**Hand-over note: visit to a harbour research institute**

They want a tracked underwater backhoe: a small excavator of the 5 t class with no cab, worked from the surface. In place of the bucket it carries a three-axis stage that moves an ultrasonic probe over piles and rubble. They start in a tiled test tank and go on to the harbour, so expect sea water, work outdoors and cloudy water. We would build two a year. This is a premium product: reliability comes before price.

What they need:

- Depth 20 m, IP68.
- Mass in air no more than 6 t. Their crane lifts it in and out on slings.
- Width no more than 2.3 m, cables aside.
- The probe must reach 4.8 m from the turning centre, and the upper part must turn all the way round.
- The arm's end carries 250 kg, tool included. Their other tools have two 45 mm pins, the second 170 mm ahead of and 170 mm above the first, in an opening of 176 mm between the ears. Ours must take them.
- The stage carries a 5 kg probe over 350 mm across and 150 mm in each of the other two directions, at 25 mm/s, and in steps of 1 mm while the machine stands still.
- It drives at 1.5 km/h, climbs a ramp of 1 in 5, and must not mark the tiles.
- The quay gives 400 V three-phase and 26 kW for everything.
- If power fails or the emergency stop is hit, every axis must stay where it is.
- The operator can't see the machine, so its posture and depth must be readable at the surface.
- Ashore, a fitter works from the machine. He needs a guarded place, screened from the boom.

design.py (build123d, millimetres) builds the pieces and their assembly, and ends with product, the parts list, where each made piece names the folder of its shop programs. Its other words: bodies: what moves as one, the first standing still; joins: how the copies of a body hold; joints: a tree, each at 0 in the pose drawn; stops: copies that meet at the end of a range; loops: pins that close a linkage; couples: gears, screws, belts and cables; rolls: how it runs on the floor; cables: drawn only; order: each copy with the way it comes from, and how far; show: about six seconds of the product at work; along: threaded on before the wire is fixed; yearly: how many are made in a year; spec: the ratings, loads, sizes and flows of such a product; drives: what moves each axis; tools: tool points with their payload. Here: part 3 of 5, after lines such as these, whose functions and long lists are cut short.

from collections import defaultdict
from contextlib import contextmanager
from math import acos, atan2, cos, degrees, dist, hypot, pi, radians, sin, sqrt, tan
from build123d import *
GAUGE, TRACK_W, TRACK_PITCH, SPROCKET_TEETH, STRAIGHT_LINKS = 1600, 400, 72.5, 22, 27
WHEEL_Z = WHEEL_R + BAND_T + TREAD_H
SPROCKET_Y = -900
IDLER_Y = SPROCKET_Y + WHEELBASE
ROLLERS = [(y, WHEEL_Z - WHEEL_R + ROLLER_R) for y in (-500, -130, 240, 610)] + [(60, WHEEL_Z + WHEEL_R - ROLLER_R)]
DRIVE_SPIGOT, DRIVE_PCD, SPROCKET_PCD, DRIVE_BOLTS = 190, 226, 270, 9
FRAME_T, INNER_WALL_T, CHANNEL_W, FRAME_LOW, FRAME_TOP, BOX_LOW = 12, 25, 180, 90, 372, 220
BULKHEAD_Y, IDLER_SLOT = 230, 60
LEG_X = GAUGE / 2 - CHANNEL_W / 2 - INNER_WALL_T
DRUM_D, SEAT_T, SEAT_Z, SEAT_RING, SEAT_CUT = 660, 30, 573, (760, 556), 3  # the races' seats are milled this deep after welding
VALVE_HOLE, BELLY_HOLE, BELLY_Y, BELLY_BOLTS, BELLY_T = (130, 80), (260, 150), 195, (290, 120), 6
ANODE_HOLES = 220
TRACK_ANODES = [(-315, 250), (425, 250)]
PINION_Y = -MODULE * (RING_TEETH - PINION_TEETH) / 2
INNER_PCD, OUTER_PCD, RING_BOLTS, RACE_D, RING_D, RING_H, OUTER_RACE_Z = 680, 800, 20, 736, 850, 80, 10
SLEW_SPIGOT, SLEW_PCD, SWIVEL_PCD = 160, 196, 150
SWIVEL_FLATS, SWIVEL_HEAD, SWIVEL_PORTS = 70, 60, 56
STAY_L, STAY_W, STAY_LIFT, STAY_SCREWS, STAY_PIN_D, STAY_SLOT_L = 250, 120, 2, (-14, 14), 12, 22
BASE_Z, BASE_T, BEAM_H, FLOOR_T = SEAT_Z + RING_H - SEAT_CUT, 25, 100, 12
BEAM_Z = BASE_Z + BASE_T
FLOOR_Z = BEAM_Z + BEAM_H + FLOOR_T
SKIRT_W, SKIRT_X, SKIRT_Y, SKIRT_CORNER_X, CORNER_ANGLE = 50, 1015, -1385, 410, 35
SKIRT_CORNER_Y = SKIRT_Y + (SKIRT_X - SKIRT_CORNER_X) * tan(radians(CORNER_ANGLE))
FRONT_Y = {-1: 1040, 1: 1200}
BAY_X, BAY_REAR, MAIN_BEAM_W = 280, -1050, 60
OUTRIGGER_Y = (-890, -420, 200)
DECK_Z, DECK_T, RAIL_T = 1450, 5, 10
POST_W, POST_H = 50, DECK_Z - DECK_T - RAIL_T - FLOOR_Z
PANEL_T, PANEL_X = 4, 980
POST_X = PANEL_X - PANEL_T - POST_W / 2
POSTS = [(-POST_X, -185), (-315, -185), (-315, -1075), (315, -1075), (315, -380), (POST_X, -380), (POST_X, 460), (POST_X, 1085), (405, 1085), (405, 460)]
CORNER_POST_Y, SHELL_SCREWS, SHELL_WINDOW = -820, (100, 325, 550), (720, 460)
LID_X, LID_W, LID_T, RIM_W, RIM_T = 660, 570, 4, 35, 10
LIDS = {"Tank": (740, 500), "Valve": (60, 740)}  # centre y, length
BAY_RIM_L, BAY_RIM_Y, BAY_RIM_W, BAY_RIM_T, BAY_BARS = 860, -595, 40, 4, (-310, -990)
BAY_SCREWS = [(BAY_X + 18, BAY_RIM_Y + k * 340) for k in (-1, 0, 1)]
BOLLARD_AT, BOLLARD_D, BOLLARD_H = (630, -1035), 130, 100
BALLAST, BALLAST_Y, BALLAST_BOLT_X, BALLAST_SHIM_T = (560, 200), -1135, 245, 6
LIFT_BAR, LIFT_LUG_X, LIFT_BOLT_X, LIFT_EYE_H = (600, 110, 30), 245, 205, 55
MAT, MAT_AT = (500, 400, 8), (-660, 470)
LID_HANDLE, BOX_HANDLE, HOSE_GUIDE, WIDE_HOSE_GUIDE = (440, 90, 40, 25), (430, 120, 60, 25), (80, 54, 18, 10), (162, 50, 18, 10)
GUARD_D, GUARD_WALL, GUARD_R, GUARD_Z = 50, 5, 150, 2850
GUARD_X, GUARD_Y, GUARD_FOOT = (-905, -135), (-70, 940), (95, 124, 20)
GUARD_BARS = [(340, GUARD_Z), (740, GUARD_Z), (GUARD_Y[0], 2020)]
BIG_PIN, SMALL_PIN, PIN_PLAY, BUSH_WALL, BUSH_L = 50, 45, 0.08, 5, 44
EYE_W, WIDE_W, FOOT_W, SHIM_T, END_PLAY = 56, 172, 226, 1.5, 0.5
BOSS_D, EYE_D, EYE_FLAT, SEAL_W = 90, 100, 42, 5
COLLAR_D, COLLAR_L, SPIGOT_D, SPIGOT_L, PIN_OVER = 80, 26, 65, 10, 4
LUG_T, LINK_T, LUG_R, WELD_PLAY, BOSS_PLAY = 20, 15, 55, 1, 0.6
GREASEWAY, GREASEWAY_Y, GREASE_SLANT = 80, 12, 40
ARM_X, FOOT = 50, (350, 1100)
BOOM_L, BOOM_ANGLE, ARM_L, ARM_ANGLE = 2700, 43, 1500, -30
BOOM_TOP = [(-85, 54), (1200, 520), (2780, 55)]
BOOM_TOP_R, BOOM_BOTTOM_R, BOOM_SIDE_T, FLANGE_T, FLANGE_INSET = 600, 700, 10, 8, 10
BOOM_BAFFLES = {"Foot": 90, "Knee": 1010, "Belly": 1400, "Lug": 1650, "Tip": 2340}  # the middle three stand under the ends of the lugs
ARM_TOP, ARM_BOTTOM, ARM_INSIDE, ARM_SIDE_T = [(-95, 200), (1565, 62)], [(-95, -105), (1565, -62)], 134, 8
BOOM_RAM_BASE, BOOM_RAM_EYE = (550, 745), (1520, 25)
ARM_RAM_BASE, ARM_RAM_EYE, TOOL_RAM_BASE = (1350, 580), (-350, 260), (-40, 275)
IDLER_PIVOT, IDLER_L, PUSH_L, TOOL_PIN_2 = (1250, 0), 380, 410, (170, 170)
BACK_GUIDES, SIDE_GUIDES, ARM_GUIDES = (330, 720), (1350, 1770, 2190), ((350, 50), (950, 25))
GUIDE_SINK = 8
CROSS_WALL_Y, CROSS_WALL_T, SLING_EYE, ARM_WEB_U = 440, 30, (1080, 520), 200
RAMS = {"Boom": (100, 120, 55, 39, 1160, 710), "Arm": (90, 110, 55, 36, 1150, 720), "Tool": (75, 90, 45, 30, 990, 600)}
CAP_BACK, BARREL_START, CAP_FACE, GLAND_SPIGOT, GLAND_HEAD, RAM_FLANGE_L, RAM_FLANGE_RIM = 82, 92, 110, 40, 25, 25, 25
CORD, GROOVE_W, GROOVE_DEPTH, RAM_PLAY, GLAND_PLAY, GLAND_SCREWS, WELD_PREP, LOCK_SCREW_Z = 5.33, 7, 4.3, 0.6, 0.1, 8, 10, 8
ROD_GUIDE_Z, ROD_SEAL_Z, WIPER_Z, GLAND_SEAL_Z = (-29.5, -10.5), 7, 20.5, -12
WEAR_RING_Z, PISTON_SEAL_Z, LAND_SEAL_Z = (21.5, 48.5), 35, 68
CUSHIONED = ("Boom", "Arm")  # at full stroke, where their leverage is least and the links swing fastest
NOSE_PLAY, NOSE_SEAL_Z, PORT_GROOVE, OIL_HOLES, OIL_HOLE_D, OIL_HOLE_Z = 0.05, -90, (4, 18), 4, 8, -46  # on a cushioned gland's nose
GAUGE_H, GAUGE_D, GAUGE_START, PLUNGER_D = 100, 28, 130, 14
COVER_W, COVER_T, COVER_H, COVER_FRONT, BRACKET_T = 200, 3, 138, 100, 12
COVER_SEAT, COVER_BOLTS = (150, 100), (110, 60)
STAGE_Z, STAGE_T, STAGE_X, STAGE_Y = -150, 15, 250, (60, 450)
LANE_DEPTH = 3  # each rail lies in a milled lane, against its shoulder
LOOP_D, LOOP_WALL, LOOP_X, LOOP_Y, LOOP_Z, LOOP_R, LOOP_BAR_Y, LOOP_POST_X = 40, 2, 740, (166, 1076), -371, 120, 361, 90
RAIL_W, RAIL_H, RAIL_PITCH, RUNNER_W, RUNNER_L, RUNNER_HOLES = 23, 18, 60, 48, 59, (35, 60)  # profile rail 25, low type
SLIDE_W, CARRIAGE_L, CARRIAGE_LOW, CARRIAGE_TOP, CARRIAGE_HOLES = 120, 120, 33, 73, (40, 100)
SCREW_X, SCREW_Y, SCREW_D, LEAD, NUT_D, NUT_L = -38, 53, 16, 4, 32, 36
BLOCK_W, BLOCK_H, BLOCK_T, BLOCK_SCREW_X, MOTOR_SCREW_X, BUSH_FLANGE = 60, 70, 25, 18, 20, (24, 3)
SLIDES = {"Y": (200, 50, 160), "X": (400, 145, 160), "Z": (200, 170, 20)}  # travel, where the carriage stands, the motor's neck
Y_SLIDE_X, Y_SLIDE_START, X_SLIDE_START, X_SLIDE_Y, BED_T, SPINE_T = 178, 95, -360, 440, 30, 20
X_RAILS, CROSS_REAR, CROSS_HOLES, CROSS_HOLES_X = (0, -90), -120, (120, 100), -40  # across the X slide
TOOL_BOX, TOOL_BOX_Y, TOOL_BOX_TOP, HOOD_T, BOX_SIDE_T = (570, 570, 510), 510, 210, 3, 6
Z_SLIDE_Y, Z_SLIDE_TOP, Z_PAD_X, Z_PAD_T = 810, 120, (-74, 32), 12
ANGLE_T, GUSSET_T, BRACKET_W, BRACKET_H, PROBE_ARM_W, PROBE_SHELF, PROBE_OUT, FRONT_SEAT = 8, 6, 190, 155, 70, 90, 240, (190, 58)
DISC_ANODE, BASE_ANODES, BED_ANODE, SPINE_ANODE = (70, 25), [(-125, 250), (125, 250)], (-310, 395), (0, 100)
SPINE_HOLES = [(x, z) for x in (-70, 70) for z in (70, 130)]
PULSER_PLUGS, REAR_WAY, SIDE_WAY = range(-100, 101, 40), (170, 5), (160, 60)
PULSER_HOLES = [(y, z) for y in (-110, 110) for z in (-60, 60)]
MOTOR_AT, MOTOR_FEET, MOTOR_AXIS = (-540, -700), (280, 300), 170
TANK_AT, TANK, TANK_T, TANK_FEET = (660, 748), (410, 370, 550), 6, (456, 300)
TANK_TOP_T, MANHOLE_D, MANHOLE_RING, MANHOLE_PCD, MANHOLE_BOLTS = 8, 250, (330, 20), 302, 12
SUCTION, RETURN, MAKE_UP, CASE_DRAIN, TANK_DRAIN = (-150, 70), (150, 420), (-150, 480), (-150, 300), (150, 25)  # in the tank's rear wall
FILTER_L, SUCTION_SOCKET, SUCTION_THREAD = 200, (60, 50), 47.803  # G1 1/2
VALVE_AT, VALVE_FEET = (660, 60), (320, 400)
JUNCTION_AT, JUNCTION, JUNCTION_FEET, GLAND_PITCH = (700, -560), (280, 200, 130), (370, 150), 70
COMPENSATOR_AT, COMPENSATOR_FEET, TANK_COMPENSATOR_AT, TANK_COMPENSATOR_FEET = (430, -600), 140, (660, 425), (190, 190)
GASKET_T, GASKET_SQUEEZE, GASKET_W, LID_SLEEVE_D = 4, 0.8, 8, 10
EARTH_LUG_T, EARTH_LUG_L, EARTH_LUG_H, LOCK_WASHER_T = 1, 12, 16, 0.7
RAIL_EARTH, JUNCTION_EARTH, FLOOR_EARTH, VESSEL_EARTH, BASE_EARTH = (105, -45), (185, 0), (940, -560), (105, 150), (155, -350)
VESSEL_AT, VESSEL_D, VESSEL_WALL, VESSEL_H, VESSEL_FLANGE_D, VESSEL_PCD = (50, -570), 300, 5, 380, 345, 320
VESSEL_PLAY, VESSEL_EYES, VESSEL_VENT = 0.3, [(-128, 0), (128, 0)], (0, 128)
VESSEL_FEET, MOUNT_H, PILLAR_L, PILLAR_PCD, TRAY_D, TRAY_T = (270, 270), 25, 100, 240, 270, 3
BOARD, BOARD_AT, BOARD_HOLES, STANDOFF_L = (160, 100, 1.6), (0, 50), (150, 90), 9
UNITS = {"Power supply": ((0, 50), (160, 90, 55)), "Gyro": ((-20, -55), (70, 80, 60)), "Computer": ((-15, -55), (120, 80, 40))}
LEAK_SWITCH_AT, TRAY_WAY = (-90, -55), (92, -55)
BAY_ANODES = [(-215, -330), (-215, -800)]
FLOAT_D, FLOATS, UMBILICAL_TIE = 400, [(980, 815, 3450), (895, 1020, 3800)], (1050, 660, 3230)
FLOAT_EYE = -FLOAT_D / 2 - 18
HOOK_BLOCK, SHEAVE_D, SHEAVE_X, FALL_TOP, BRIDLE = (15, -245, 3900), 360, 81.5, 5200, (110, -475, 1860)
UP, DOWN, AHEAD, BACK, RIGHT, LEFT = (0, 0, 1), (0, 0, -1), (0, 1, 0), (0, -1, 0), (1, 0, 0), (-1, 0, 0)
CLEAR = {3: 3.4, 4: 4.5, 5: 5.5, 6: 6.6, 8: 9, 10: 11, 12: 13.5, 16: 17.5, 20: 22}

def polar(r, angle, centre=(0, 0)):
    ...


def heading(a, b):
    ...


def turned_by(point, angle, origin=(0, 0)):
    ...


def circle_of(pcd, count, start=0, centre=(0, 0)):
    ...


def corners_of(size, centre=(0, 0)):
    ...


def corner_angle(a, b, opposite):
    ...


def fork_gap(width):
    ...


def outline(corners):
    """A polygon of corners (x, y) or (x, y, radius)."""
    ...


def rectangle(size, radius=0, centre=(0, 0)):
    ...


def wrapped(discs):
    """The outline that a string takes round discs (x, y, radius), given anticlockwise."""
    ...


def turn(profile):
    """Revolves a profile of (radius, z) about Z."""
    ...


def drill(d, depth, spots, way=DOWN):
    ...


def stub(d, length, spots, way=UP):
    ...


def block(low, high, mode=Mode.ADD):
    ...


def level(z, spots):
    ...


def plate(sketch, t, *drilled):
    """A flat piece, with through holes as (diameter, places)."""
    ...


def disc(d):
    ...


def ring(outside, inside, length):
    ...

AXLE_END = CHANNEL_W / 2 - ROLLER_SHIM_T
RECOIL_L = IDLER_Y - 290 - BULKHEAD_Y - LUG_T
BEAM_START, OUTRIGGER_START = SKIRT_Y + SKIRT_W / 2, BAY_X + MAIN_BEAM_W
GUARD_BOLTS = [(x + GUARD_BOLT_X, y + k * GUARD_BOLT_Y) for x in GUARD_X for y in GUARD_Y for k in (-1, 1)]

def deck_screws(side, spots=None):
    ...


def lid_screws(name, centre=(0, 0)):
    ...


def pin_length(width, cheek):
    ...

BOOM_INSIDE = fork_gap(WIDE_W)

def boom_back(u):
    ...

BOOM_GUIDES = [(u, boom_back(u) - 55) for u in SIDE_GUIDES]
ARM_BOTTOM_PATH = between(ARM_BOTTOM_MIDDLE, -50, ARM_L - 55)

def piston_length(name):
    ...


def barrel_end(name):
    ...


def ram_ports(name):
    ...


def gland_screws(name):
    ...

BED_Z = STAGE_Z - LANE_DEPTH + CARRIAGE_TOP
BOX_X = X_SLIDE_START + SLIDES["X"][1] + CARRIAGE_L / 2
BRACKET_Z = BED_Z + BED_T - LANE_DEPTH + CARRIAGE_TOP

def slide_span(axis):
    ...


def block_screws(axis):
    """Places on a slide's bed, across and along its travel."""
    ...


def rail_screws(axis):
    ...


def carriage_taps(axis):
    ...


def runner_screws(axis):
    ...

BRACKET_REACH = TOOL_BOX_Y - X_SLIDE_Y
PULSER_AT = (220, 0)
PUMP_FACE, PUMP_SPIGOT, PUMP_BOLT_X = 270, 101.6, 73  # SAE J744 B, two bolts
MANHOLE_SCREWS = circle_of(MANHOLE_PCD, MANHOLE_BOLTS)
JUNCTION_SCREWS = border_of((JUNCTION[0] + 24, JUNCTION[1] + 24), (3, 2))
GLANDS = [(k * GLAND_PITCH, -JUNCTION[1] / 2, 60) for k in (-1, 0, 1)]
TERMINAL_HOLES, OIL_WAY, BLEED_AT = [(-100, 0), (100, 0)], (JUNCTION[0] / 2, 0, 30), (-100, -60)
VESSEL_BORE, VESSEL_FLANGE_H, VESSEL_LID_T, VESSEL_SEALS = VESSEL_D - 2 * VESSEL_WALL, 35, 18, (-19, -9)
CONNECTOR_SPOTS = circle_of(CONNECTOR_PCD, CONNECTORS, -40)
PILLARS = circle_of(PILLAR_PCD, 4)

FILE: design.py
def make_rubber_mount():
    with BuildPart() as piece:
        turn([(0, -18), (5, -18), (5, 0), (20, 0), (20, 3), (17, MOUNT_H / 2), (20, MOUNT_H - 3), (20, MOUNT_H), (0, MOUNT_H)])
        drill(10, 13, [(0, 0, MOUNT_H)])
    return piece.part


def make_connector():
    with BuildPart() as piece:
        turn([(0, -52), (6, -52), (6, -20), (8, -20), (8, 0), (12, 0), (12, 45), (8, 55), (0, 55)])
        extrude(hexagon(26), 10)
    return piece.part


def make_depth_gauge():
    with BuildPart() as piece:
        turn([(0, -52), (6, -52), (6, -20), (8, -20), (8, 0), (11, 0), (11, 60), (0, 60)])
        extrude(hexagon(24), 10)
    return piece.part


def make_pillar():
    with BuildPart() as piece:
        extrude(hexagon(10), PILLAR_L)
        stub(6, 10 + TRAY_T - 4, [(0, 0, 0)], DOWN)
        drill(6, 16, [(0, 0, PILLAR_L)])
    return piece.part


def unit_feet(name):
    at, (length, width, _) = UNITS[name]
    return corners_of((length - 14, width - 14), at)


def make_lower_tray():
    return plate(disc(TRAY_D), TRAY_T, (CLEAR[6], PILLARS), (44, [TRAY_WAY]), (CLEAR[4], unit_feet("Power supply") + unit_feet("Gyro")), (CLEAR[8], [LEAK_SWITCH_AT]))


def make_upper_tray():
    return plate(disc(TRAY_D), TRAY_T, (CLEAR[6], PILLARS), (44, [TRAY_WAY]), (CLEAR[4], unit_feet("Computer")), (4.2, corners_of(BOARD_HOLES, BOARD_AT)))


def unit_case(name, corner):
    at, size = UNITS[name]
    with BuildPart() as piece:
        extrude(rectangle(size[:2], 4, at), 12)
        extrude(Pos(0, 0, 12) * rectangle(size[:2], corner, at), size[2] - 12)
        block((at[0] + size[0] / 2, at[1] - 18, 16), (at[0] + size[0] / 2 + 8, at[1] + 18, 30))  # its plug
        drill(4, 9, level(0, unit_feet(name)), UP)
    return piece.part


def make_power_supply():
    return unit_case("Power supply", 4)


def make_gyro():
    return unit_case("Gyro", 18)


def make_computer():
    return unit_case("Computer", 4)


def make_leak_switch():
    with BuildPart() as piece:
        turn([(0, -95), (13, -95), (13, -68), (4, -68), (4, -6), (9, -6), (9, 0), (4, 0), (4, 16), (0, 16)])
    return piece.part


def make_valve_driver_board():
    return plate(rectangle(BOARD[:2], 3), BOARD[2], (3.2, corners_of(BOARD_HOLES)))


def make_board_standoff():
    return ring(4.2, 3, STANDOFF_L + TRAY_T)


# ================================================================ Floats and the crane's hook block, bought


def make_float():
    r = FLOAT_D / 2
    with BuildPart() as piece:
        Sphere(r)
        stub(64, 24, [(0, -12, -r - 8)], AHEAD)
        drill(22, 24, [(0, -12, FLOAT_EYE)], AHEAD)
    return piece.part


def make_hook_block():
    r = SHEAVE_D / 2 + 20
    with BuildPart() as piece:
        for x in (-135, -40, 28, 123):
            extrude(Plane.YZ.offset(x) * wrapped([(0, 0, r), (0, -260, 60)]), 12, dir=RIGHT)
        for x in (-135, 28):
            extrude(Plane.YZ.offset(x) * outline([polar(r, 55), polar(r, 90), polar(r, 125), polar(r - 12, 125), polar(r - 12, 90), polar(r - 12, 55)]), 107, dir=RIGHT)
        stub(70, 300, [(-150, 0, 0), (-150, 0, -260)], RIGHT)
        stub(45, 110, [(0, 0, -260)], DOWN)
        with Locations(Plane.YZ * Pos(0, -430)):
            Torus(65, 22)
    return piece.part


def make_hook_sheave():
    r = SHEAVE_D / 2 - 6
    with BuildPart() as piece:
        turn([(35.1, -38), (r, -38), (r, -22), (r - 20, -8), (r - 20, 8), (r, 22), (r, 38), (35.1, 38)])
    return piece.part


# ================================================================ Standard fasteners

HEX_HEAD = {6: (10, 4), 8: (13, 5.3), 10: (16, 6.4), 12: (18, 7.5), 16: (24, 10), 20: (30, 12.5)}
NUTS = {8: (13, 6.8), 10: (16, 11.4), 20: (30, 18)}


def hexagon(flats):
    return outline(circle_of(flats / cos(radians(30)), 6))


def bolt(d, length):
    with BuildPart() as piece:
        extrude(hexagon(HEX_HEAD[d][0]), HEX_HEAD[d][1])
        stub(d, length, [(0, 0, 0)], DOWN)
    return piece.part


def cap_screw(d, length):
    with BuildPart() as piece:
        stub({3: 5.5, 4: 7, 6: 10, 8: 13, 10: 16, 16: 24}[d], d, [(0, 0, 0)])
        stub(d, length, [(0, 0, 0)], DOWN)
        extrude(Pos(0, 0, d) * hexagon({3: 2.5, 4: 3, 6: 5, 8: 6, 10: 8, 16: 14}[d]), d / 2, dir=DOWN, mode=Mode.SUBTRACT)
    return piece.part


def set_screw(d, length):
    with BuildPart() as piece:
        stub(d, length, [(0, 0, 0)], DOWN)
        extrude(hexagon(d / 2), d / 2, dir=DOWN, mode=Mode.SUBTRACT)
    return piece.part


def nut(d):
    return plate(hexagon(NUTS[d][0]), NUTS[d][1], (d, [(0, 0)]))



BOOM_TIP = polar(BOOM_L, BOOM_ANGLE, FOOT)
WRIST = polar(ARM_L, ARM_ANGLE, BOOM_TIP)


def on_boom(point):
    return turned_by(point, BOOM_ANGLE, FOOT)


def on_arm(point):
    return turned_by(point, ARM_ANGLE, BOOM_TIP)


def meeting(a, from_a, b, from_b, hand=1):
    """The pin that lies at these distances from a and b, left of the line from a to b."""
    return polar(from_a, heading(a, b) + hand * corner_angle(from_a, dist(a, b), from_b), a)


LINK_PIN = (WRIST[0] + TOOL_PIN_2[0], WRIST[1] + TOOL_PIN_2[1])
ELBOW_PIN = meeting(on_arm(IDLER_PIVOT), IDLER_L, LINK_PIN, PUSH_L)
RAM_ENDS = {"Boom": (BOOM_RAM_BASE, on_boom(BOOM_RAM_EYE)), "Arm": (on_boom(ARM_RAM_BASE), on_arm(ARM_RAM_EYE)), "Tool": (on_arm(TOOL_RAM_BASE), ELBOW_PIN)}


def stroke_range(name):
    closed, stroke = RAMS[name][4:]
    return [closed - dist(*RAM_ENDS[name]), closed + stroke - dist(*RAM_ENDS[name])]


def stroke_to(name, pivot, angle):
    """The stroke that opens the triangle of pivot and cylinder by this angle."""
    (base, end), length = RAM_ENDS[name], dist(*RAM_ENDS[name])
    a, b = dist(pivot, base), dist(pivot, end)
    return sqrt(a * a + b * b - 2 * a * b * cos(radians(corner_angle(a, b, length) + angle))) - length


def strokes(boom, arm, tool):
    pivot = on_arm(IDLER_PIVOT)
    pin = meeting(pivot, IDLER_L, turned_by(TOOL_PIN_2, tool, WRIST), PUSH_L)
    return {"boom stroke": round(stroke_to("Boom", FOOT, boom)), "arm stroke": round(stroke_to("Arm", BOOM_TIP, -arm)),
            "tool stroke": round(stroke_to("Tool", pivot, heading(pivot, ELBOW_PIN) - heading(pivot, pin)))}


# ================================================================ Places, joins and order of assembly

places, bodies, joins, steps, named = defaultdict(list), defaultdict(list), [], [[]], {}


def facing(at, way=UP, x_dir=None):
    return Plane(origin=at, z_dir=way, x_dir=x_dir).location


def upright(x, at=(0, 0), angle=0):
    """A frame whose Z is the machine's +x, and whose X points forward, raised by the angle."""
    return facing((x, *at), RIGHT, (0, *polar(1, angle)))


class Link:
    """A body, with a frame in which its pieces are placed."""

    def __init__(self, body, frame=Location()):
        self.body, self.frame = body, frame

    def at(self, place, body=None):
        return Link(body or self.body, self.frame * place)

    def point(self, *xyz):
        return [round(v, 4) for v in (self.frame * Pos(*xyz)).position]

    def way(self, xyz):
        return [round(v, 6) for v in ((self.frame * Pos(*xyz)).position - self.frame.position).normalized()]

    def put(self, piece, *spots, way=UP, travel=300, how=None, **joined):
        """One step of assembly: copies of a piece, and what they are welded, pressed or glued to."""
        names = []
        for spot in spots or [Location()]:
            places[piece].append(self.frame * spot)
            names.append(f"{piece}-{len(places[piece])}")
        bodies[self.body] += names
        joins.extend([name, other, kind] for kind, others in joined.items() for other in others for name in names)
        steps[-1].append({"put": list(names), **(how or {"from": self.way(way), "travel": travel})})
        return names

    def screw(self, piece, spots, way=UP, travel=0, side=None):
        """side: the move that brings the screws to their holes, where these can't be reached in line."""
        travel = travel or int(piece.partition("x")[2] or 40) + 5
        how = side and {"path": [[travel * v for v in self.way(way)], [hypot(*side) * v for v in self.way(side)]]}
        return self.put(piece, *[facing(s, way) for s in spots], way=way, travel=travel, how=how)

    def via(self, x, y, z, way=None):
        """A station of a cable."""
        return [self.body, self.point(x, y, z), way and self.way(way)]


@contextmanager
def group(name, way=UP, travel=600, path=None):
    """What is built aside, and then put in as one."""
    steps.append([])
    yield
    inner = steps.pop()
    steps[-1] += [{"group": name, "steps": inner}, {"put": ["@" + name], **({"path": path} if path else {"from": list(way), "travel": travel})}]


@contextmanager
def unit():
    """The parts of one bought unit, which go in together."""
    steps.append([])
    yield
    inner = steps.pop()
    steps[-1].append({**inner[0], "put": [name for step in inner for name in step["put"]]})


WOUND, OPENED = {"in_place": "wound"}, {"in_place": "opened"}  # a seal is not cut open, but stretched or folded into its groove
SIDES = {-1: "left", 1: "right"}
FLIP, AXIAL = Rot(180, 0, 0), Rot(0, 90, 0)


def outward(k):
    return FLIP if k < 0 else Location()


def fit_collars(link, at, d, width, cheek, cheeks, turn=0):
    for k, cheek_plate in cheeks:
        link.put(f"Collar {d}", Pos(*at, k * (fork_gap(width) / 2 + cheek)) * Rot(0, 0, turn) * outward(k), way=(0, 0, k), travel=30, weld=[cheek_plate])


def fit_bushes(link, boss, at, d, width, z=0, shims=(-1, 1)):
    inset = width / 2 - (EYE_W - BUSH_L) / 2 - BUSH_L / 2
    for k in (-1, 1) if inset else (1 if z >= 0 else -1,):
        link.put(f"Bush {d}", Pos(*at, z + k * inset), way=(0, 0, k), travel=BUSH_L + 10, press=boss)
    for k in (-1, 1):
        link.put(f"Pin seal {d}", Pos(*at, z + k * (width / 2 - SEAL_W)) * outward(k), way=(0, 0, k), travel=10, press=boss)
    for k in shims:
        link.put(f"Shim {d}", Pos(*at, z + k * (width + END_PLAY) / 2) * outward(k), way=(0, 0, k), travel=10)


def fit_pin(link, piece, at, width, cheek, turn=0):
    joint, half = link.at(Pos(*at, 0) * Rot(0, 0, turn)), pin_length(width, cheek) / 2
    joint.put(piece, way=DOWN, travel=2 * half + 2)
    for k in SIDES:
        z = k * (half - PIN_OVER - COLLAR_L / 2)
        joint.screw("Bolt M10x100", [(COLLAR_D / 2, 0, z)], RIGHT, side=(0, 0, 130 * k))
        joint.screw("Lock nut M10", [(-COLLAR_D / 2, 0, z)], LEFT, 25, (0, 0, 130 * k))
    for k in SIDES if piece == "Elbow pin" else (1,):
        joint.put("Grease nipple", Pos(0, GREASEWAY_Y, k * half) * outward(k), way=(0, 0, k), travel=15)


def build_track_frame(under):
    base = under.put("Centre floor", Pos(0, 0, BOX_LOW))
    drum = under.put("Ring drum", Pos(0, 0, BOX_LOW + FRAME_T), weld=base)
    webs = [under.put("Centre web", Pos(0, 0, BOX_LOW + FRAME_T) * Rot(0, 0, a), weld=base)[0] for a in (0, 180)]
    top = under.put("Centre top", Pos(0, 0, FRAME_TOP - FRAME_T), weld=webs + drum)
    under.put("Ring seat", Pos(0, 0, SEAT_Z + SEAT_CUT - SEAT_T), weld=drum)
    for k in SIDES:
        x, wall_x = k * GAUGE / 2, (CHANNEL_W + FRAME_T) / 2
        inner = under.put("Inner wall", upright(k * (LEG_X + INNER_WALL_T / 2) - INNER_WALL_T / 2), way=(k, 0, 0), weld=base + top)
        roof = under.put("Side roof", Pos(x, 0, FRAME_TOP - FRAME_T), way=(k, 0, 0), weld=inner)
        bulkhead = under.put("Recoil bulkhead", facing((x, BULKHEAD_Y + LUG_T, WHEEL_Z), BACK, RIGHT), way=(k, 0, 0), weld=inner + roof)
        under.put("Outer wall", upright(x + k * wall_x - FRAME_T / 2), way=(k, 0, 0), weld=roof + bulkhead)


def fit_anode(link):
    link.put("Anode", travel=60)
    link.screw("Bolt M10x20", [(k * ANODE_HOLES / 2, 0, 8) for k in (-1, 1)])


def build_running_gear(under, k):
    side, x, outside = SIDES[k], k * GAUGE / 2, CHANNEL_W / 2 + FRAME_T
    for n, at in enumerate(ROLLERS, 1):
        roller, way = under.at(upright(x, at)), AHEAD if at[1] > WHEEL_Z else BACK
        with unit():
            roller.put("Roller axle", way=way, travel=200)
            roller.at(Location(), f"{side} roller {n}").put("Roller")
        roller.put("Roller shim", *[Pos(0, 0, end * AXLE_END) * outward(end) for end in SIDES], way=way, travel=200)
    under.screw("Bolt M16x35", [(x + k * outside, *at) for at in ROLLERS], (k, 0, 0))
    under.screw("Bolt M16x50", [(k * LEG_X, *at) for at in ROLLERS], (-k, 0, 0))
    with group(f"{side} idler", AHEAD, 1000):
        idler = under.at(upright(x, (IDLER_Y, WHEEL_Z)), f"{side} yoke")
        with unit():
            idler.put("Idler yoke")
            idler.at(Location(), f"{side} idler").put("Idler")
        recoil = under.at(facing((x, BULKHEAD_Y + LUG_T, WHEEL_Z), AHEAD, (k, 0, 0)))
        plunger = recoil.at(Location(), f"{side} yoke")
        with unit():
            recoil.put("Recoil unit", way=DOWN)
            plunger.put("Recoil piston")
        plunger.screw("Bolt M12x30", [(end * 72, 0, RECOIL_L - 12) for end in (-1, 1)], DOWN)
    recoil.screw("Nut M20", [(0, 0, -LUG_T)], DOWN)
    drive = under.at(facing((x, SPROCKET_Y, WHEEL_Z), (k, 0, 0), AHEAD))
    hub = drive.at(Location(), f"{side} sprocket")
    with unit():
        drive.put("Travel motor", travel=400)
        hub.put("Travel hub")
    drive.screw("Bolt M12x45", level(LEG_X - GAUGE / 2, circle_of(DRIVE_PCD, DRIVE_BOLTS)), DOWN, 200, (-500, 0, 0))
    hub.put("Sprocket")
    hub.screw("Bolt M12x40", level(0, circle_of(SPROCKET_PCD, DRIVE_BOLTS)))
    for y, z in TRACK_ANODES:
        fit_anode(under.at(facing((x + k * outside, y, z), (k, 0, 0), AHEAD)))
    under.put("Track", upright(x, (SPROCKET_Y, WHEEL_Z)), how=WOUND)  # it is endless, and is levered on while the idler is drawn back


def laid(start, end, out):
    """A beam's place, from start to end, with its +x side out."""
    return facing((*start, BEAM_Z + BEAM_H / 2), (end[0] - start[0], end[1] - start[1], 0), (*out, 0))

def build_upper_frame(upper):
    base = upper.put("Base plate", Pos(0, 0, BASE_Z))
    plane, gap = upper.at(upright(ARM_X)), fork_gap(FOOT_W) / 2
    wall = upper.put("Tower wall", facing((ARM_X, CROSS_WALL_Y, BEAM_Z), BACK, RIGHT), weld=base)
    lugs = [(k, plane.put("Boom ram lug", Pos(0, 0, k * (fork_gap(EYE_W) + LUG_T) / 2 - LUG_T / 2), way=AHEAD, weld=base + wall)[0]) for k in SIDES]
    fit_collars(plane, BOOM_RAM_BASE, BIG_PIN, EYE_W, LUG_T, lugs, 90)
    towers = [(k, plane.put("Boom tower", Pos(0, 0, k * (gap + LUG_T / 2) - LUG_T / 2), way=AHEAD, weld=base + wall)[0]) for k in SIDES]
    fit_collars(plane, FOOT, BIG_PIN, FOOT_W, LUG_T, towers, 90)
    beams = {k: upper.put(f"{side.title()} beam", laid((k * (BAY_X + MAIN_BEAM_W / 2), BEAM_START), (k * (BAY_X + MAIN_BEAM_W / 2), 0), (k, 0)), weld=base) for k, side in SIDES.items()}
    rear = upper.put("Rear skirt", laid((SKIRT_CORNER_X, SKIRT_Y), (0, SKIRT_Y), (0, -1)), way=BACK, weld=beams[-1] + beams[1])
    for y in GUARD_Y:
        upper.put("Floor arm", laid((-BAY_X, y), (0, y), (0, 1)), weld=beams[-1])
    for k, side in SIDES.items():
        corner_at, out = (k * SKIRT_X, SKIRT_CORNER_Y), polar(1, k * CORNER_ANGLE - 90)
        corner = upper.put("Corner skirt", laid((k * SKIRT_CORNER_X, SKIRT_Y), corner_at, out), weld=rear)
        skirt = upper.put(f"{side.title()} skirt", laid(corner_at, (k * SKIRT_X, 0), (k, 0)), weld=corner)
        upper.put("Outrigger", *[laid((k * OUTRIGGER_START, y), (k * SKIRT_X, y), (0, 1)) for y in (*OUTRIGGER_Y, FRONT_Y[k] - SKIRT_W / 2)], weld=beams[k] + skirt)
        named[side] = deck_floor = upper.put(f"{side.title()} floor", Pos(0, 0, FLOOR_Z - FLOOR_T), way=(k, 0, 0), travel=1100, weld=beams[k] + skirt + corner)
        posts = upper.put("Deck post", *[Pos(x, y, FLOOR_Z) for x, y in POSTS if x * k > 0], weld=deck_floor)
        posts += upper.put("Corner post", Pos(k * POST_X, CORNER_POST_Y, FLOOR_Z) * Rot(0, 0, 90 - 90 * k), weld=deck_floor)
        upper.put(f"{side.title()} deck frame", Pos(0, 0, FLOOR_Z + POST_H), weld=posts)
    upper.put("Side panel", upright(PANEL_X - PANEL_T, (0, FLOOR_Z)), way=RIGHT, weld=deck_floor)
    upper.put("Front panel", Pos(0, 0, FLOOR_Z), way=(-1, 1, 0), travel=100, weld=deck_floor)


def build_slew(under, upper):
    swivel = under.at(Pos(0, 0, BOX_LOW + FRAME_T))
    with unit():
        swivel.put("Swivel body", travel=500)
        swivel.at(Location(), "upper").put("Swivel spindle")
    swivel.screw("Bolt M12x30", level(18, circle_of(SWIVEL_PCD, 4, 45)))
    for y in (-BELLY_Y, BELLY_Y):
        under.put("Belly cover", Pos(0, y, BOX_LOW - BELLY_T), way=DOWN, travel=50)
        under.screw("Bolt M10x16", level(BOX_LOW - BELLY_T, corners_of(BELLY_BOLTS, (0, y))), DOWN)
    with unit():
        under.put("Inner race", Pos(0, 0, SEAT_Z))
        upper.put("Outer race", Pos(0, 0, SEAT_Z))
    under.screw("Cap screw M16x70", level(SEAT_Z + 47, circle_of(INNER_PCD, RING_BOLTS)))
    with group("upper frame"):
        build_upper_frame(upper)
    for k in SIDES:
        upper.screw("Bolt M16x90", level(SEAT_Z + OUTER_RACE_Z, [p for p in circle_of(OUTER_PCD, RING_BOLTS, 9) if k * p[1] > 0]), DOWN, 100, (0, 1600 * k, 0))
    stay = upper.at(Pos(0, 0, BEAM_Z + STAY_LIFT))
    stay.put("Swivel stay", how={"path": [[0, 90, 0], [0, 0, 900]]})
    upper.screw("Stay pin", [(0, STAY_L, BEAM_Z)])
    stay.screw("Set screw M8x25", [(SWIVEL_FLATS / 2 + 25, y, FRAME_T / 2) for y in STAY_SCREWS], RIGHT, side=(0, 0, 300))
    drive = upper.at(Pos(0, PINION_Y, BEAM_Z))
    with unit():
        drive.put("Slew motor", travel=900)
        drive.at(Location(), "slew pinion").put("Slew pinion")
    drive.screw("Bolt M12x40", level(22, circle_of(SLEW_PCD, 8, 22.5)))
    for x, y in BAY_ANODES:
        fit_anode(upper.at(Pos(x, y, BEAM_Z) * Rot(0, 0, 90)))


def build_ram(name, flipped=False, port_side=1):
    (bore, outside, rod_d, thread_d, closed, _), (base, end) = RAMS[name], RAM_ENDS[name]
    length, d, end_x = dist(base, end), SMALL_PIN if name == "Tool" else BIG_PIN, barrel_end(name)
    case = Link(f"{name.lower()} barrel", upright(ARM_X, base, heading(base, end)))
    slider = case.at(Location(), f"{name.lower()} rod")
    ported = case.at(outward(port_side))
    tube, ram, gauge_side = ported.at(AXIAL), slider.at(AXIAL), (FLIP if flipped else Location()) * AXIAL
    gauge, follower = case.at(gauge_side), slider.at(gauge_side)
    piston_x, bracket_x = CAP_FACE + length - closed, length - COVER_FRONT - BRACKET_T
    with group(f"{name} cylinder", gauge.way(AHEAD), 500):
        shell = tube.put(f"{name} barrel")
        tube.put(f"{name} flange", Pos(0, 0, end_x - RAM_FLANGE_L / 2), weld=shell)
        ported.put("Cylinder port", *[Pos(x, 0, outside / 2) for x in ram_ports(name)], weld=shell)
        saddles = (GAUGE_START + 60, end_x - 150)
        gauge.put(f"{name} gauge saddle", *[Pos(0, 0, x) for x in saddles], way=AHEAD, weld=shell)
        end_cap = tube.put(f"{name} cap", way=DOWN, travel=40, weld=shell)  # last, after the honing
        base_eye = case.put(f"Eye {d}", way=LEFT, weld=end_cap)
        fit_bushes(case, base_eye, (0, 0), d, EYE_W)
        with group(f"{name} piston rod", case.way(RIGHT), 1000):
            bar = ram.put(f"{name} rod", Pos(0, 0, piston_x))
            rod_eye = slider.put(f"Eye {d}", Pos(length, 0, 0) * Rot(0, 0, 180), way=RIGHT, weld=bar)
            bracket = follower.put(f"Cover bracket {rod_d}", Pos(0, 0, bracket_x), way=AHEAD, weld=bar)
            seat = follower.at(facing((0, COVER_H - BRACKET_T, length - COVER_FRONT - COVER_SEAT[1] / 2), AHEAD, RIGHT))
            seat.put("Cover seat", weld=bracket)
            fit_bushes(slider, rod_eye, (length, 0), d, EYE_W)
            with group(f"{name} gland", case.way(LEFT), 800):
                tube.put(f"{name} gland", Pos(0, 0, end_x))
                for seal, z in (*[(f"Rod guide {rod_d}", z) for z in ROD_GUIDE_Z], (f"Rod seal {rod_d}", ROD_SEAL_Z), (f"Wiper {rod_d}", WIPER_Z), (f"Gland seal {bore}", GLAND_SEAL_Z)):
                    tube.put(seal, Pos(0, 0, end_x + z), how=OPENED)
                if name in CUSHIONED:
                    tube.put(f"Cushion seal {bore}", Pos(0, 0, end_x + NOSE_SEAL_Z), how=OPENED)
            with group(f"{name} piston", case.way(LEFT), piston_length(name) + 20):
                ram.put(f"{name} piston", Pos(0, 0, piston_x))
                for seal, z in ((f"Land seal {thread_d}", LAND_SEAL_Z), (f"Piston seal {bore}", PISTON_SEAL_Z), *[(f"Wear ring {bore}", z) for z in WEAR_RING_Z]):
                    ram.put(seal, Pos(0, 0, piston_x + z), how=OPENED)
            ram.screw("Set screw M6x12", [(thread_d / 2 + 12, 0, piston_x + LOCK_SCREW_Z)], RIGHT, 30)
        for x, y in gland_screws(name):
            tube.screw("Cap screw M10x45", [(x, y, end_x + GLAND_HEAD)], side=(2 * x, 2 * y, 0))
        with unit():
            gauge.put(f"{name} gauge", Pos(0, GAUGE_H, 0), way=DOWN, travel=length)
            follower.put(f"{name} gauge plunger", Pos(0, GAUGE_H, bracket_x))
        gauge.screw("Set screw M6x12", [(0, GAUGE_H + GAUGE_D / 2 + 12, x + BRACKET_T / 2) for x in saddles], AHEAD)
        follower.put("Lock nut M10", Pos(0, GAUGE_H, length - COVER_FRONT), travel=25)
        follower.put("Long cover" if name == "Arm" else "Short cover", Pos(0, 0, length - COVER_FRONT), way=AHEAD, travel=60)
        seat.screw("Bolt M8x16", level(BRACKET_T + COVER_T, corners_of(COVER_BOLTS)))
    return case


def fit_lugs(link, piece, way, onto):
    return [(k, link.put(piece, Pos(0, 0, k * (fork_gap(EYE_W) + LUG_T) / 2 - LUG_T / 2), way=way, weld=onto)[0]) for k in SIDES]


def build_boom(boom):
    half = BOOM_INSIDE / 2
    left = boom.put("Boom side", Pos(0, 0, -half - BOOM_SIDE_T))
    bottom, top = (boom.put(piece, Pos(0, 0, -half), weld=left) for piece in ("Boom bottom", "Boom top"))
    for name, u in BOOM_BAFFLES.items():
        boom.put(f"{name} baffle", Pos(u, 0, 0) * AXIAL * Pos(0, 0, -FLANGE_T / 2), weld=left + bottom + top)
    right = boom.put("Boom side", Pos(0, 0, half), weld=top + bottom)
    boss = boom.put("Boom foot boss", weld=left + right)
    doublers = [(k, boom.put("Boom tip doubler", Pos(0, 0, k * (half + 1.5 * BOOM_SIDE_T) - BOOM_SIDE_T / 2), way=(0, 0, k), weld=side)[0]) for k, side in zip(SIDES, (left, right))]
    fit_collars(boom, (BOOM_L, 0), BIG_PIN, WIDE_W, 2 * BOOM_SIDE_T, doublers, 90)
    fit_collars(boom, ARM_RAM_BASE, BIG_PIN, EYE_W, LUG_T, fit_lugs(boom, "Boom knee lug", AHEAD, top), 20)
    fit_collars(boom, BOOM_RAM_EYE, BIG_PIN, EYE_W, LUG_T, fit_lugs(boom, "Boom belly lug", BACK, bottom), -10)
    slope = heading(*BOOM_TOP[:2])
    boom.put("Wide hose guide", *[Pos(u, boom_back(u), -WIDE_HOSE_GUIDE[0] / 2) * Rot(0, 0, slope) * facing((0, 0, 0), AHEAD, UP) for u in BACK_GUIDES], way=AHEAD, weld=top)
    for k, side in zip(SIDES, (left, right)):
        boom.put("Hose guide", *[facing((u, v - HOSE_GUIDE[0] / 2, k * (half + BOOM_SIDE_T - GUIDE_SINK)), (0, 0, k), AHEAD) for u, v in BOOM_GUIDES], way=(0, 0, k), weld=side)
    fit_bushes(boom, boss, (0, 0), BIG_PIN, FOOT_W)


def build_arm(arm):
    half, (start, end) = ARM_INSIDE / 2, ARM_BOTTOM_PATH
    main = arm.put("Arm boss")
    webs = [arm.put("Arm web", Pos(0, 0, k * (fork_gap(EYE_W) + LUG_T) / 2 - FRAME_T / 2), way=(0, 0, k), weld=main)[0] for k in SIDES]
    bottom = arm.put("Arm bottom", Pos((start[0] + end[0]) / 2, (start[1] + end[1]) / 2, 0) * Rot(0, 0, heading(start, end)) * Rot(90, 0, 0) * Pos(0, 0, -FLANGE_T / 2), way=BACK, weld=webs)
    top = arm.put("Arm top", Pos(0, 0, -half), way=(-1, 1, 0), weld=webs)
    left, right = (arm.put("Arm side", Pos(0, 0, k * (half + ARM_SIDE_T / 2) - ARM_SIDE_T / 2), way=(0, 0, k), weld=main + top + bottom) for k in SIDES)
    bosses = [(main, (0, 0), BIG_PIN)] + [(arm.put("Tool boss", Pos(*at, 0), weld=left + right), at, SMALL_PIN) for at in (IDLER_PIVOT, (ARM_L, 0))]
    plates = fit_lugs(arm, "Arm head plate", (-1, 1, 0), top)
    fit_collars(arm, ARM_RAM_EYE, BIG_PIN, EYE_W, LUG_T, plates, 90)
    fit_collars(arm, TOOL_RAM_BASE, SMALL_PIN, EYE_W, LUG_T, plates, 180)
    arm.put("Hose guide", *[facing((u, v - HOSE_GUIDE[0] / 2, half + ARM_SIDE_T - GUIDE_SINK), UP, AHEAD) for u, v in ARM_GUIDES], weld=right)
    for boss, at, d in bosses:
        fit_bushes(arm, boss, at, d, WIDE_W)


def build_push_link(push):
    offset = (WIDE_W - EYE_W) / 2
    boss = push.put("Tool boss", Pos(PUSH_L, 0, 0))
    short = {}
    for k in SIDES:
        cheek = push.put("Push link plate", Pos(0, 0, k * offset - LINK_T / 2), way=(0, 0, k), weld=boss)
        short[k] = push.put("Link boss", Pos(0, 0, k * offset), way=(0, 0, k), weld=cheek)
    fit_bushes(push, boss, (PUSH_L, 0), SMALL_PIN, WIDE_W)
    for k in SIDES:
        fit_bushes(push, short[k], (0, 0), SMALL_PIN, EYE_W, k * offset, shims=(k,))


BEDS = {"Y": (STAGE_T - LANE_DEPTH, "Cap screw M6x20", "Bolt M8x25"), "X": (BED_T - LANE_DEPTH, "Cap screw M6x35", "Bolt M8x40"),
        "Z": (BOX_SIDE_T + Z_PAD_T - LANE_DEPTH, "Cap screw M6x25", "Bolt M8x30")}  # what is left under the lane, and the screws of rails and blocks


def build_drive(axis, bed, carriage):
    span, centre = slide_span(axis), Pos(SCREW_X, SCREW_Y, 0)
    blocks = bed.put("Slide block", Pos(SCREW_X, 0, 0))
    with unit():
        bed.put(f"{axis} motor", centre * Pos(0, 0, -BLOCK_T), way=DOWN, travel=span + 100)
        bed.at(Location(), f"{axis} screw").put(f"{axis} screw", centre * Pos(0, 0, -BLOCK_T))
    bed.screw("Cap screw M6x30", [(SCREW_X + k * MOTOR_SCREW_X, SCREW_Y, -7) for k in SIDES])
    with group(f"{axis} carriage", bed.way(UP), span + 100):
        slider = carriage.put("Cross carriage" if axis == "X" else "Carriage")
        named[axis + " nut"] = carriage.put("Lead nut", centre * facing((0, 0, 0), AHEAD, UP), way=AHEAD, travel=50)[0]
    with group(f"{axis} end block", bed.way(UP), 60):
        blocks += bed.put("Slide block", Pos(SCREW_X, 0, span) * Rot(0, 180, 0))
        bed.put("Screw bush", centre * Pos(0, 0, span), way=DOWN, travel=40)
    named[axis] = slider + blocks


def build_slide(axis, bed, driven=True):
    """Rails, a carriage and its lead screw, in a frame whose Z is the travel and whose Y stands on the lane's floor."""
    carriage, size = bed.at(Pos(0, 0, SLIDES[axis][1] + CARRIAGE_L / 2), f"{axis} carriage"), "Long" if axis == "X" else "Short"
    t, rail_screw, block_screw = BEDS[axis]
    for x in X_RAILS if axis == "X" else (0,):
        with unit():
            bed.put(f"{size} rail", Pos(x, 0, 0), way=AHEAD, travel=60)
            carriage.put(f"{size} rail block", *[Pos(x, 0, k * RUNNER_HOLES[1] / 2) for k in SIDES])
        bed.screw(rail_screw, [(x, -t, z) for z in rail_screws(axis)], BACK)
    if driven:
        under_the_handle = [[3, 0, 0], [0, -100, 0], [0, 0, -700]]
        with group(f"{axis} drive", bed.way(AHEAD), 200, under_the_handle if axis == "Z" else None):
            build_drive(axis, bed, carriage)
        bed.screw(block_screw, [(x, -t, z) for x, z in block_screws(axis)], BACK)
    else:
        carriage.put("Carriage", way=AHEAD, travel=100)
    carriage.screw("Cap screw M6x40", [(x, CARRIAGE_TOP - 7, z) for x, z in runner_screws(axis)], AHEAD)
    return carriage


def screw_onto(carriage, axis, piece, t):
    carriage.screw(piece, [(x, CARRIAGE_TOP + t, z) for x, z in carriage_taps(axis)], AHEAD)


def fit_gussets(link, piece, width, onto):
    for k in SIDES:
        link.put(piece, upright(k * (width + GUSSET_T) / 2 - GUSSET_T / 2), way=(k, 0, 0), travel=30, weld=onto)


def fit_disc_anode(link, at, way, side=None):
    seat = link.at(facing(at, way))
    seat.put("Disc anode", travel=40)
    link.screw("Bolt M8x30", [Vector(at) + Vector(way) * (DISC_ANODE[1] - 10)], way, 50, side)


def build_tool_box(box):
    half = TOOL_BOX[0] / 2
    hood = box.put("Box hood")
    left = box.put("Box left side", upright(-half), way=LEFT, weld=hood)
    spine = box.put("Box spine", facing((0, HOOD_T + SPINE_T, 0), BACK, RIGHT), way=RIGHT, travel=600, weld=left)
    right = box.put("Box right side", upright(half - BOX_SIDE_T), way=RIGHT, weld=hood + spine)
    box.put("Box handle", facing((half, 85, TOOL_BOX_TOP - BRACKET_Z - 25), RIGHT, AHEAD), way=RIGHT, weld=right)
    box.put("Z pad", upright(half, (Z_SLIDE_Y - TOOL_BOX_Y, Z_SLIDE_TOP - BRACKET_Z)), way=RIGHT, weld=right)
    fit_disc_anode(box, (SPINE_ANODE[0], HOOD_T + SPINE_T, SPINE_ANODE[1]), AHEAD, (0, 0, -600))
    box.put("Rear grommet", facing((REAR_WAY[0], 0, REAR_WAY[1]), AHEAD), way=AHEAD, travel=20)
    box.put("Side grommet", upright(half - BOX_SIDE_T, SIDE_WAY), way=RIGHT, travel=20)
    bed = box.at(facing((half + Z_PAD_T - LANE_DEPTH, Z_SLIDE_Y - TOOL_BOX_Y, Z_SLIDE_TOP - BRACKET_Z), DOWN, AHEAD))
    carriage = build_slide("Z", bed)
    with group("probe", RIGHT, 100):
        arm = carriage.at(Pos(0, CARRIAGE_TOP, 0))
        fit_gussets(arm, "Probe gusset", PROBE_ARM_W, arm.put("Probe arm"))
    screw_onto(carriage, "Z", "Bolt M8x20", ANGLE_T)
    arm.put("Probe", Pos(0, PROBE_OUT, PROBE_SHELF + ANGLE_T / 2), travel=80)
    arm.screw("Nut M20", [(0, PROBE_OUT, PROBE_SHELF - ANGLE_T / 2)], DOWN)
    pulser = box.at(upright(BOX_SIDE_T - half, PULSER_AT))
    pulser.put("Pulser", way=BACK, travel=500)
    pulser.screw("Bolt M8x20", level(-BOX_SIDE_T, PULSER_HOLES), DOWN)
    return arm


def build_stage(tool):
    plane = tool.at(upright(0))
    base = tool.put("Stage base", Pos(0, 0, STAGE_Z - STAGE_T))
    ears = [(k, plane.put("Tool ear", Pos(0, 0, k * (fork_gap(WIDE_W) + LINK_T) / 2 - LINK_T / 2), way=AHEAD, weld=base)[0]) for k in SIDES]
    for at in ((0, 0), TOOL_PIN_2):
        fit_collars(plane, at, SMALL_PIN, WIDE_W, LINK_T, ears, 90)
    posts = tool.put("Loop post", *[Pos(k * LOOP_POST_X, LOOP_BAR_Y, LOOP_Z) for k in SIDES], way=DOWN, weld=base)
    bar = tool.put("Loop bar", facing((-LOOP_X, LOOP_BAR_Y, LOOP_Z), RIGHT, AHEAD), way=DOWN, weld=posts)
    loop = tool.put("Tool loop", facing((-LOOP_X, LOOP_Y[0], LOOP_Z), AHEAD, RIGHT), way=AHEAD, weld=bar)
    tool.put("Tube plug", *[facing((k * LOOP_X, LOOP_Y[0], LOOP_Z), BACK) for k in SIDES], way=BACK, travel=30, press=loop)
    for at in BASE_ANODES:
        fit_disc_anode(tool, (*at, STAGE_Z - STAGE_T), DOWN)
    carriages = [build_slide("Y", tool.at(facing((k * Y_SLIDE_X, Y_SLIDE_START, STAGE_Z - LANE_DEPTH), AHEAD, LEFT)), driven=k > 0) for k in SIDES]
    cross = tool.at(Location(), "Y carriage")
    with group("cross slide", AHEAD):
        cross.put("Cross bed", Pos(0, 0, BED_Z))
        carriage = build_slide("X", cross.at(facing((X_SLIDE_START, X_SLIDE_Y, BED_Z + BED_T - LANE_DEPTH), RIGHT, AHEAD)))
        fit_disc_anode(cross, (*BED_ANODE, BED_Z), DOWN)
    for each in carriages:
        screw_onto(each, "Y", "Bolt M8x45", BED_T)
    box = tool.at(Pos(BOX_X, TOOL_BOX_Y, BRACKET_Z), "X carriage")
    with group("box bracket", UP, 100):
        bracket = box.at(Pos(0, -BRACKET_REACH, 0))
        fit_gussets(bracket, "Bracket gusset", BRACKET_W, bracket.put("Box bracket"))
    screw_onto(carriage, "X", "Bolt M8x20", ANGLE_T)
    with group("tool box", AHEAD, 800):
        arm = build_tool_box(box)
    box.screw("Bolt M8x30", [(x, -ANGLE_T, z) for x, z in SPINE_HOLES], BACK)
    return box, arm


def build_welded_box(link, name, height, rear="wall", front="wall"):
    bottom = link.put(f"{name} bottom")
    if name == "Junction":
        link.put("Terminal rail", Pos(0, 0, FRAME_T), weld=bottom)
    walls = link.put(f"{name} {rear}", Pos(0, 0, FRAME_T), weld=bottom)
    walls += link.put(f"{name} {front}", Pos(0, 0, FRAME_T) * Rot(0, 0, 180), weld=bottom + walls)
    return walls[:1], link.put("Tank top" if name == "Tank" else "Junction flange", Pos(0, 0, FRAME_T + height), weld=walls)


def fit_earth(link, at, z, travel, side=None):
    """An earth screw that holds nothing but its own lug."""
    link.put("Earth lug", Pos(*at, z), travel=travel)
    link.put("Lock washer", Pos(*at, z + EARTH_LUG_T), travel=travel)
    link.screw("Cap screw M6x12", [(*at, z + EARTH_LUG_T + LOCK_WASHER_T)], travel=travel, side=side)


def build_junction_box(box):
    build_welded_box(box, "Junction", JUNCTION[2])
    box.put("Terminal block", Pos(0, 0, 2 * FRAME_T))
    box.screw("Cap screw M6x25", level(2 * FRAME_T + 18, TERMINAL_HOLES))
    fit_earth(box, RAIL_EARTH, 2 * FRAME_T, 200)
    fit_earth(box, JUNCTION_EARTH, FRAME_T, 200)
    for angle, fitting, sizes in ((0, "Drain plug", (25, 25, 25)), (180, "Hose nipple", (25, 16, 16))):
        wall = box.at(Pos(0, 0, FRAME_T) * Rot(0, 0, angle))
        wall.screw(fitting, [OIL_WAY], RIGHT)
        for at, d in zip(GLANDS, sizes):
            wall.put(f"Cable gland {d}", facing(at, BACK, RIGHT), way=BACK, travel=30)
        wall.screw("Gland nut", [(x, y + PANEL_T, z) for x, y, z in GLANDS], AHEAD, 20, (0, 0, 200))
    z = 2 * FRAME_T + JUNCTION[2]
    box.put("Lid sleeve", *[Pos(x, y, z) for x, y in JUNCTION_SCREWS])
    for piece, t in (("Junction gasket", GASKET_T - GASKET_SQUEEZE), ("Junction lid", FRAME_T), ("Junction clamp", PANEL_T)):
        box.put(piece, Pos(0, 0, z))
        z += t
    box.screw("Cap screw M6x30", level(z, JUNCTION_SCREWS))
    box.screw("Bleed screw", [(*BLEED_AT, z - PANEL_T)])


def build_vessel(vessel):
    bottom = vessel.put("Vessel bottom")
    tube = vessel.put("Vessel tube", Pos(0, 0, LUG_T), weld=bottom)
    vessel.put("Vessel flange", Pos(0, 0, LUG_T + VESSEL_H), weld=tube)
    z = LUG_T
    for name, units in (("Lower tray", ("Power supply", "Gyro")), ("Upper tray", ("Computer",))):
        vessel.put("Pillar", *[Pos(x, y, z) for x, y in PILLARS], travel=VESSEL_H + 80)
        named[name] = tray = vessel.at(Pos(0, 0, z + PILLAR_L))
        with group(name):
            sheet = tray.put(name)
            for each in units:
                tray.put(each, Pos(0, 0, TRAY_T))
                tray.screw("Cap screw M4x10", level(0, unit_feet(each)), DOWN)
            if name == "Lower tray":
                tray.put("Leak switch", Pos(*LEAK_SWITCH_AT, 0), way=DOWN)
                tray.screw("Nut M8", [(*LEAK_SWITCH_AT, TRAY_T)])
            else:
                tray.put("Board standoff", *[Pos(x, y, 0) for x, y in corners_of(BOARD_HOLES, BOARD_AT)], way=DOWN, press=sheet)
                tray.put("Valve driver board", Pos(*BOARD_AT, TRAY_T + STANDOFF_L))
                tray.screw("Cap screw M3x8", level(TRAY_T + STANDOFF_L + BOARD[2], corners_of(BOARD_HOLES, BOARD_AT)))
        z += PILLAR_L + TRAY_T
    vessel.screw("Cap screw M6x12", level(z, PILLARS))
    named["lid"] = top = vessel.at(Pos(0, 0, LUG_T + VESSEL_H + VESSEL_FLANGE_H))
    with group("vessel lid"):
        top.put("Vessel lid")
        top.put("Vessel seal", *[Pos(0, 0, z) for z in VESSEL_SEALS], how=OPENED)
        top.put("Connector", *[Pos(x, y, VESSEL_LID_T) for x, y in CONNECTOR_SPOTS], travel=80)
        top.put("Depth gauge", Pos(0, 0, VESSEL_LID_T), travel=80)
        top.put("Eye bolt", *[Pos(x, y, VESSEL_LID_T) for x, y in VESSEL_EYES], travel=40)
    top.screw("Bolt M8x45", level(VESSEL_LID_T, circle_of(VESSEL_PCD, 8)))
    top.screw("Drain plug", [(*VESSEL_VENT, VESSEL_LID_T)])


def in_tank_wall(port, out=30):
    return port[0], -TANK[1] / 2 - out, FRAME_T + port[1]


def fit_power_and_control(upper):
    on_floor = lambda at: upper.at(Pos(*at, FLOOR_Z))
    motor, tank, valve, junction = on_floor(MOTOR_AT), on_floor(TANK_AT), on_floor(VALVE_AT), on_floor(JUNCTION_AT)
    pump = motor.at(facing((0, PUMP_FACE, MOTOR_AXIS), AHEAD, RIGHT))
    with group("power unit", AHEAD, 2200):
        motor.put("Pump motor")
        pump.put("Pump")
        pump.screw("Bolt M12x40", [(k * PUMP_BOLT_X, 0, 18) for k in SIDES], side=(0, -200, 0))
    motor.screw("Bolt M12x30", level(18, corners_of(MOTOR_FEET)))
    on_floor(TANK_COMPENSATOR_AT).put("Tank compensator", how={"path": [[0, 0, 190], [0, -200, 0], [0, 0, 800]]})
    for k in SIDES:
        on_floor(TANK_COMPENSATOR_AT).screw("Bolt M10x25", [(x, y, 12) for x, y in corners_of(TANK_COMPENSATOR_FEET) if k * y > 0], travel=500, side=(0, 60 * k, 200))
    with group("oil tank", UP, 800):
        wall, top = build_welded_box(tank, "Tank", TANK[2], "rear wall", "front wall")
        for piece, ports in (("Tank port", (RETURN, MAKE_UP)), ("Cylinder port", (CASE_DRAIN, TANK_DRAIN))):
            tank.put(piece, *[facing(in_tank_wall(at, 0), BACK) for at in ports], way=BACK, weld=wall)
        tank.put("Suction socket", facing(in_tank_wall(SUCTION), AHEAD), way=BACK, weld=wall)
        tank.put("Manhole ring", Pos(0, 0, FRAME_T + TANK[2] + TANK_TOP_T), weld=top)
        tank.put("Suction strainer", facing(in_tank_wall(SUCTION, 30 - SUCTION_SOCKET[1]), AHEAD), how={"path": [[0, 100, 0], [-SUCTION[0], 0, 0], [0, 0, 700]]})
        manhole = tank.at(Pos(0, 0, FRAME_T + TANK[2] + TANK_TOP_T + MANHOLE_RING[1]))
        manhole.put("Manhole gasket", Pos(0, 0, GASKET_SQUEEZE - GASKET_T))
        with group("manhole cover", UP, 100):
            manhole.put("Tank port", Pos(0, 0, TANK_TOP_T), weld=manhole.put("Manhole cover"))
        manhole.screw("Bolt M8x20", level(TANK_TOP_T, MANHOLE_SCREWS))
        manhole.screw("Filler plug", [(0, 0, TANK_TOP_T + 30)])
    tank.screw("Bolt M10x25", level(FRAME_T, corners_of(TANK_FEET)))
    tank.screw("Tank plug", [in_tank_wall(TANK_DRAIN)], BACK)
    tank.screw("Return filter", [in_tank_wall(RETURN)], BACK, 250, (0, 0, 400))
    valve.put("Main valve", travel=800)
    valve.screw("Bolt M10x30", level(18, corners_of(VALVE_FEET)))
    on_floor(COMPENSATOR_AT).put("Compensator", travel=800)
    on_floor(COMPENSATOR_AT).screw("Bolt M10x25", [(0, k * COMPENSATOR_FEET / 2, 12) for k in SIDES])
    with group("junction box", UP, 800):
        build_junction_box(junction)
    junction.screw("Bolt M10x25", level(FRAME_T, corners_of(JUNCTION_FEET)))
    upper.put("Rubber mount", *[Pos(x, y, BEAM_Z) for x, y in corners_of(VESSEL_FEET, VESSEL_AT)], travel=900)
    vessel = upper.at(Pos(*VESSEL_AT, BEAM_Z + MOUNT_H))
    with group("vessel", UP, 900):
        build_vessel(vessel)
    vessel.screw("Bolt M10x30", level(LUG_T, corners_of(VESSEL_FEET)))
    fit_earth(vessel, VESSEL_EARTH, LUG_T, 900)
    fit_earth(upper, BASE_EARTH, BEAM_Z, 900)
    fit_earth(upper, FLOOR_EARTH, FLOOR_Z, 250, (300, 0, 0))
    return motor, pump, tank, valve, junction


def fit_decks(upper):
    upper.put("Ballast", facing((0, BALLAST_Y + BALLAST[1] / 2, FLOOR_Z), BACK, RIGHT), way=BACK, travel=500)
    upper.screw("Bolt M20x50", [(k * BALLAST_BOLT_X, BALLAST_Y, FLOOR_Z - FLOOR_T) for k in SIDES], DOWN)
    upper.put("Ballast shim", *[Pos(k * LIFT_BOLT_X, BALLAST_Y, FLOOR_Z + POST_H - BALLAST_SHIM_T) for k in SIDES], way=BACK)
    for k, side in SIDES.items():
        upper.put(f"{side.title()} deck", Pos(0, 0, DECK_Z - DECK_T), travel=100)
        upper.screw("Bolt M10x16", level(DECK_Z, deck_screws(k)[k < 0:]))
    upper.put("Eye bolt", Pos(*deck_screws(-1)[0], DECK_Z), travel=40)
    with group("bay rim", UP, 100):
        z = DECK_Z + BAY_RIM_T
        rims = upper.put("Bay rim", *[facing((k * (BAY_X - BAY_RIM_T - 1), BAY_RIM_Y, z), (0, k, 0), (k, 0, 0)) for k in SIDES])
        upper.put("Bay bar", *[facing((0, y, z), LEFT, AHEAD) for y in BAY_BARS], weld=rims)
    upper.screw("Bolt M10x20", level(z, deck_screws(-1, BAY_SCREWS) + deck_screws(1, BAY_SCREWS)))
    for name, (y, length) in LIDS.items():
        hatch = upper.at(Pos(LID_X, y, DECK_Z))
        with group(f"{name} hatch", UP, 100):
            sheet = hatch.put(f"{name} lid")
            if name == "Tank":
                hatch.put("Lid handle", Pos(-220, 60 - length / 2, LID_T), weld=sheet)
            hatch.put(f"{name} lid rim", Pos(0, 0, LID_T))
        hatch.screw("Bolt M10x30", level(LID_T + RIM_T, lid_screws(name)))
    upper.put("Umbilical bollard", Pos(*BOLLARD_AT, DECK_Z))
    upper.screw("Bolt M16x35", [(*BOLLARD_AT, FLOOR_Z + POST_H)], DOWN)
    with group("lifting bar"):
        bar = upper.put("Lifting bar", Pos(0, BALLAST_Y, DECK_Z))
        upper.put("Lifting lug", *[upright(k * LIFT_LUG_X - LUG_T / 2, (BALLAST_Y, DECK_Z + LIFT_BAR[2])) for k in SIDES], weld=bar)
    upper.screw("Bolt M20x90", [(k * LIFT_BOLT_X, BALLAST_Y, DECK_Z + LIFT_BAR[2]) for k in SIDES])
    upper.put("Rear shell", Pos(0, 0, FLOOR_Z), way=BACK, travel=700)
    for k in SIDES:
        upper.screw("Bolt M8x12", [(k * PANEL_X, CORNER_POST_Y, FLOOR_Z + z) for z in SHELL_SCREWS], (k, 0, 0))
    upper.put("Floor mat", Pos(*MAT_AT, FLOOR_Z), glue=named["left"])


def fit_guard(upper):
    z = FLOOR_Z + GUARD_FOOT[2]
    with group("guard", LEFT, 100):
        hoops = upper.put("Guard hoop", facing((GUARD_X[0], GUARD_Y[0], z), UP, AHEAD))
        bars = upper.put("Guard bar", *[facing((GUARD_X[0], y, height), RIGHT, AHEAD if height == GUARD_Z else UP) for y, height in GUARD_BARS], way=RIGHT, weld=hoops)
        hoops += upper.put("Guard hoop", facing((GUARD_X[1], GUARD_Y[0], z), UP, AHEAD), way=RIGHT, weld=bars)
        for x, tube in zip(GUARD_X, hoops):
            upper.put("Guard foot", *[Pos(x, y, FLOOR_Z) for y in GUARD_Y], way=DOWN, weld=[tube])
        upper.put("Guard shield", upright(GUARD_X[1] - PANEL_T / 2, (GUARD_Y[0] + GUARD_D / 2, z)), way=RIGHT, weld=hoops[1:])
    upper.screw("Bolt M12x35", level(z, GUARD_BOLTS))


under, upper = Link("undercarriage"), Link("upper")
boom, arm = Link("boom", upright(ARM_X, FOOT, BOOM_ANGLE)), Link("arm", upright(ARM_X, BOOM_TIP, ARM_ANGLE))
idler = Link("idler link", upright(ARM_X, on_arm(IDLER_PIVOT), heading(on_arm(IDLER_PIVOT), ELBOW_PIN)))
push, tool = Link("push link", upright(ARM_X, ELBOW_PIN, heading(ELBOW_PIN, LINK_PIN))), Link("tool", Pos(ARM_X, *WRIST))
rams = {}

build_track_frame(under)
for k in SIDES:
    build_running_gear(under, k)
build_slew(under, upper)
with group("boom", boom.way(RIGHT)):
    build_boom(boom)
fit_pin(upper.at(upright(ARM_X)), "Boom foot pin", FOOT, FOOT_W, LUG_T, 90)
rams["Boom"] = build_ram("Boom", flipped=True)
fit_pin(upper.at(upright(ARM_X)), "Cylinder pin", BOOM_RAM_BASE, EYE_W, LUG_T, 90)
fit_pin(boom, "Cylinder pin", BOOM_RAM_EYE, EYE_W, LUG_T, -10)
with group("arm", boom.way(RIGHT)):
    build_arm(arm)
fit_pin(boom, "Boom tip pin", (BOOM_L, 0), WIDE_W, 2 * BOOM_SIDE_T, 90)
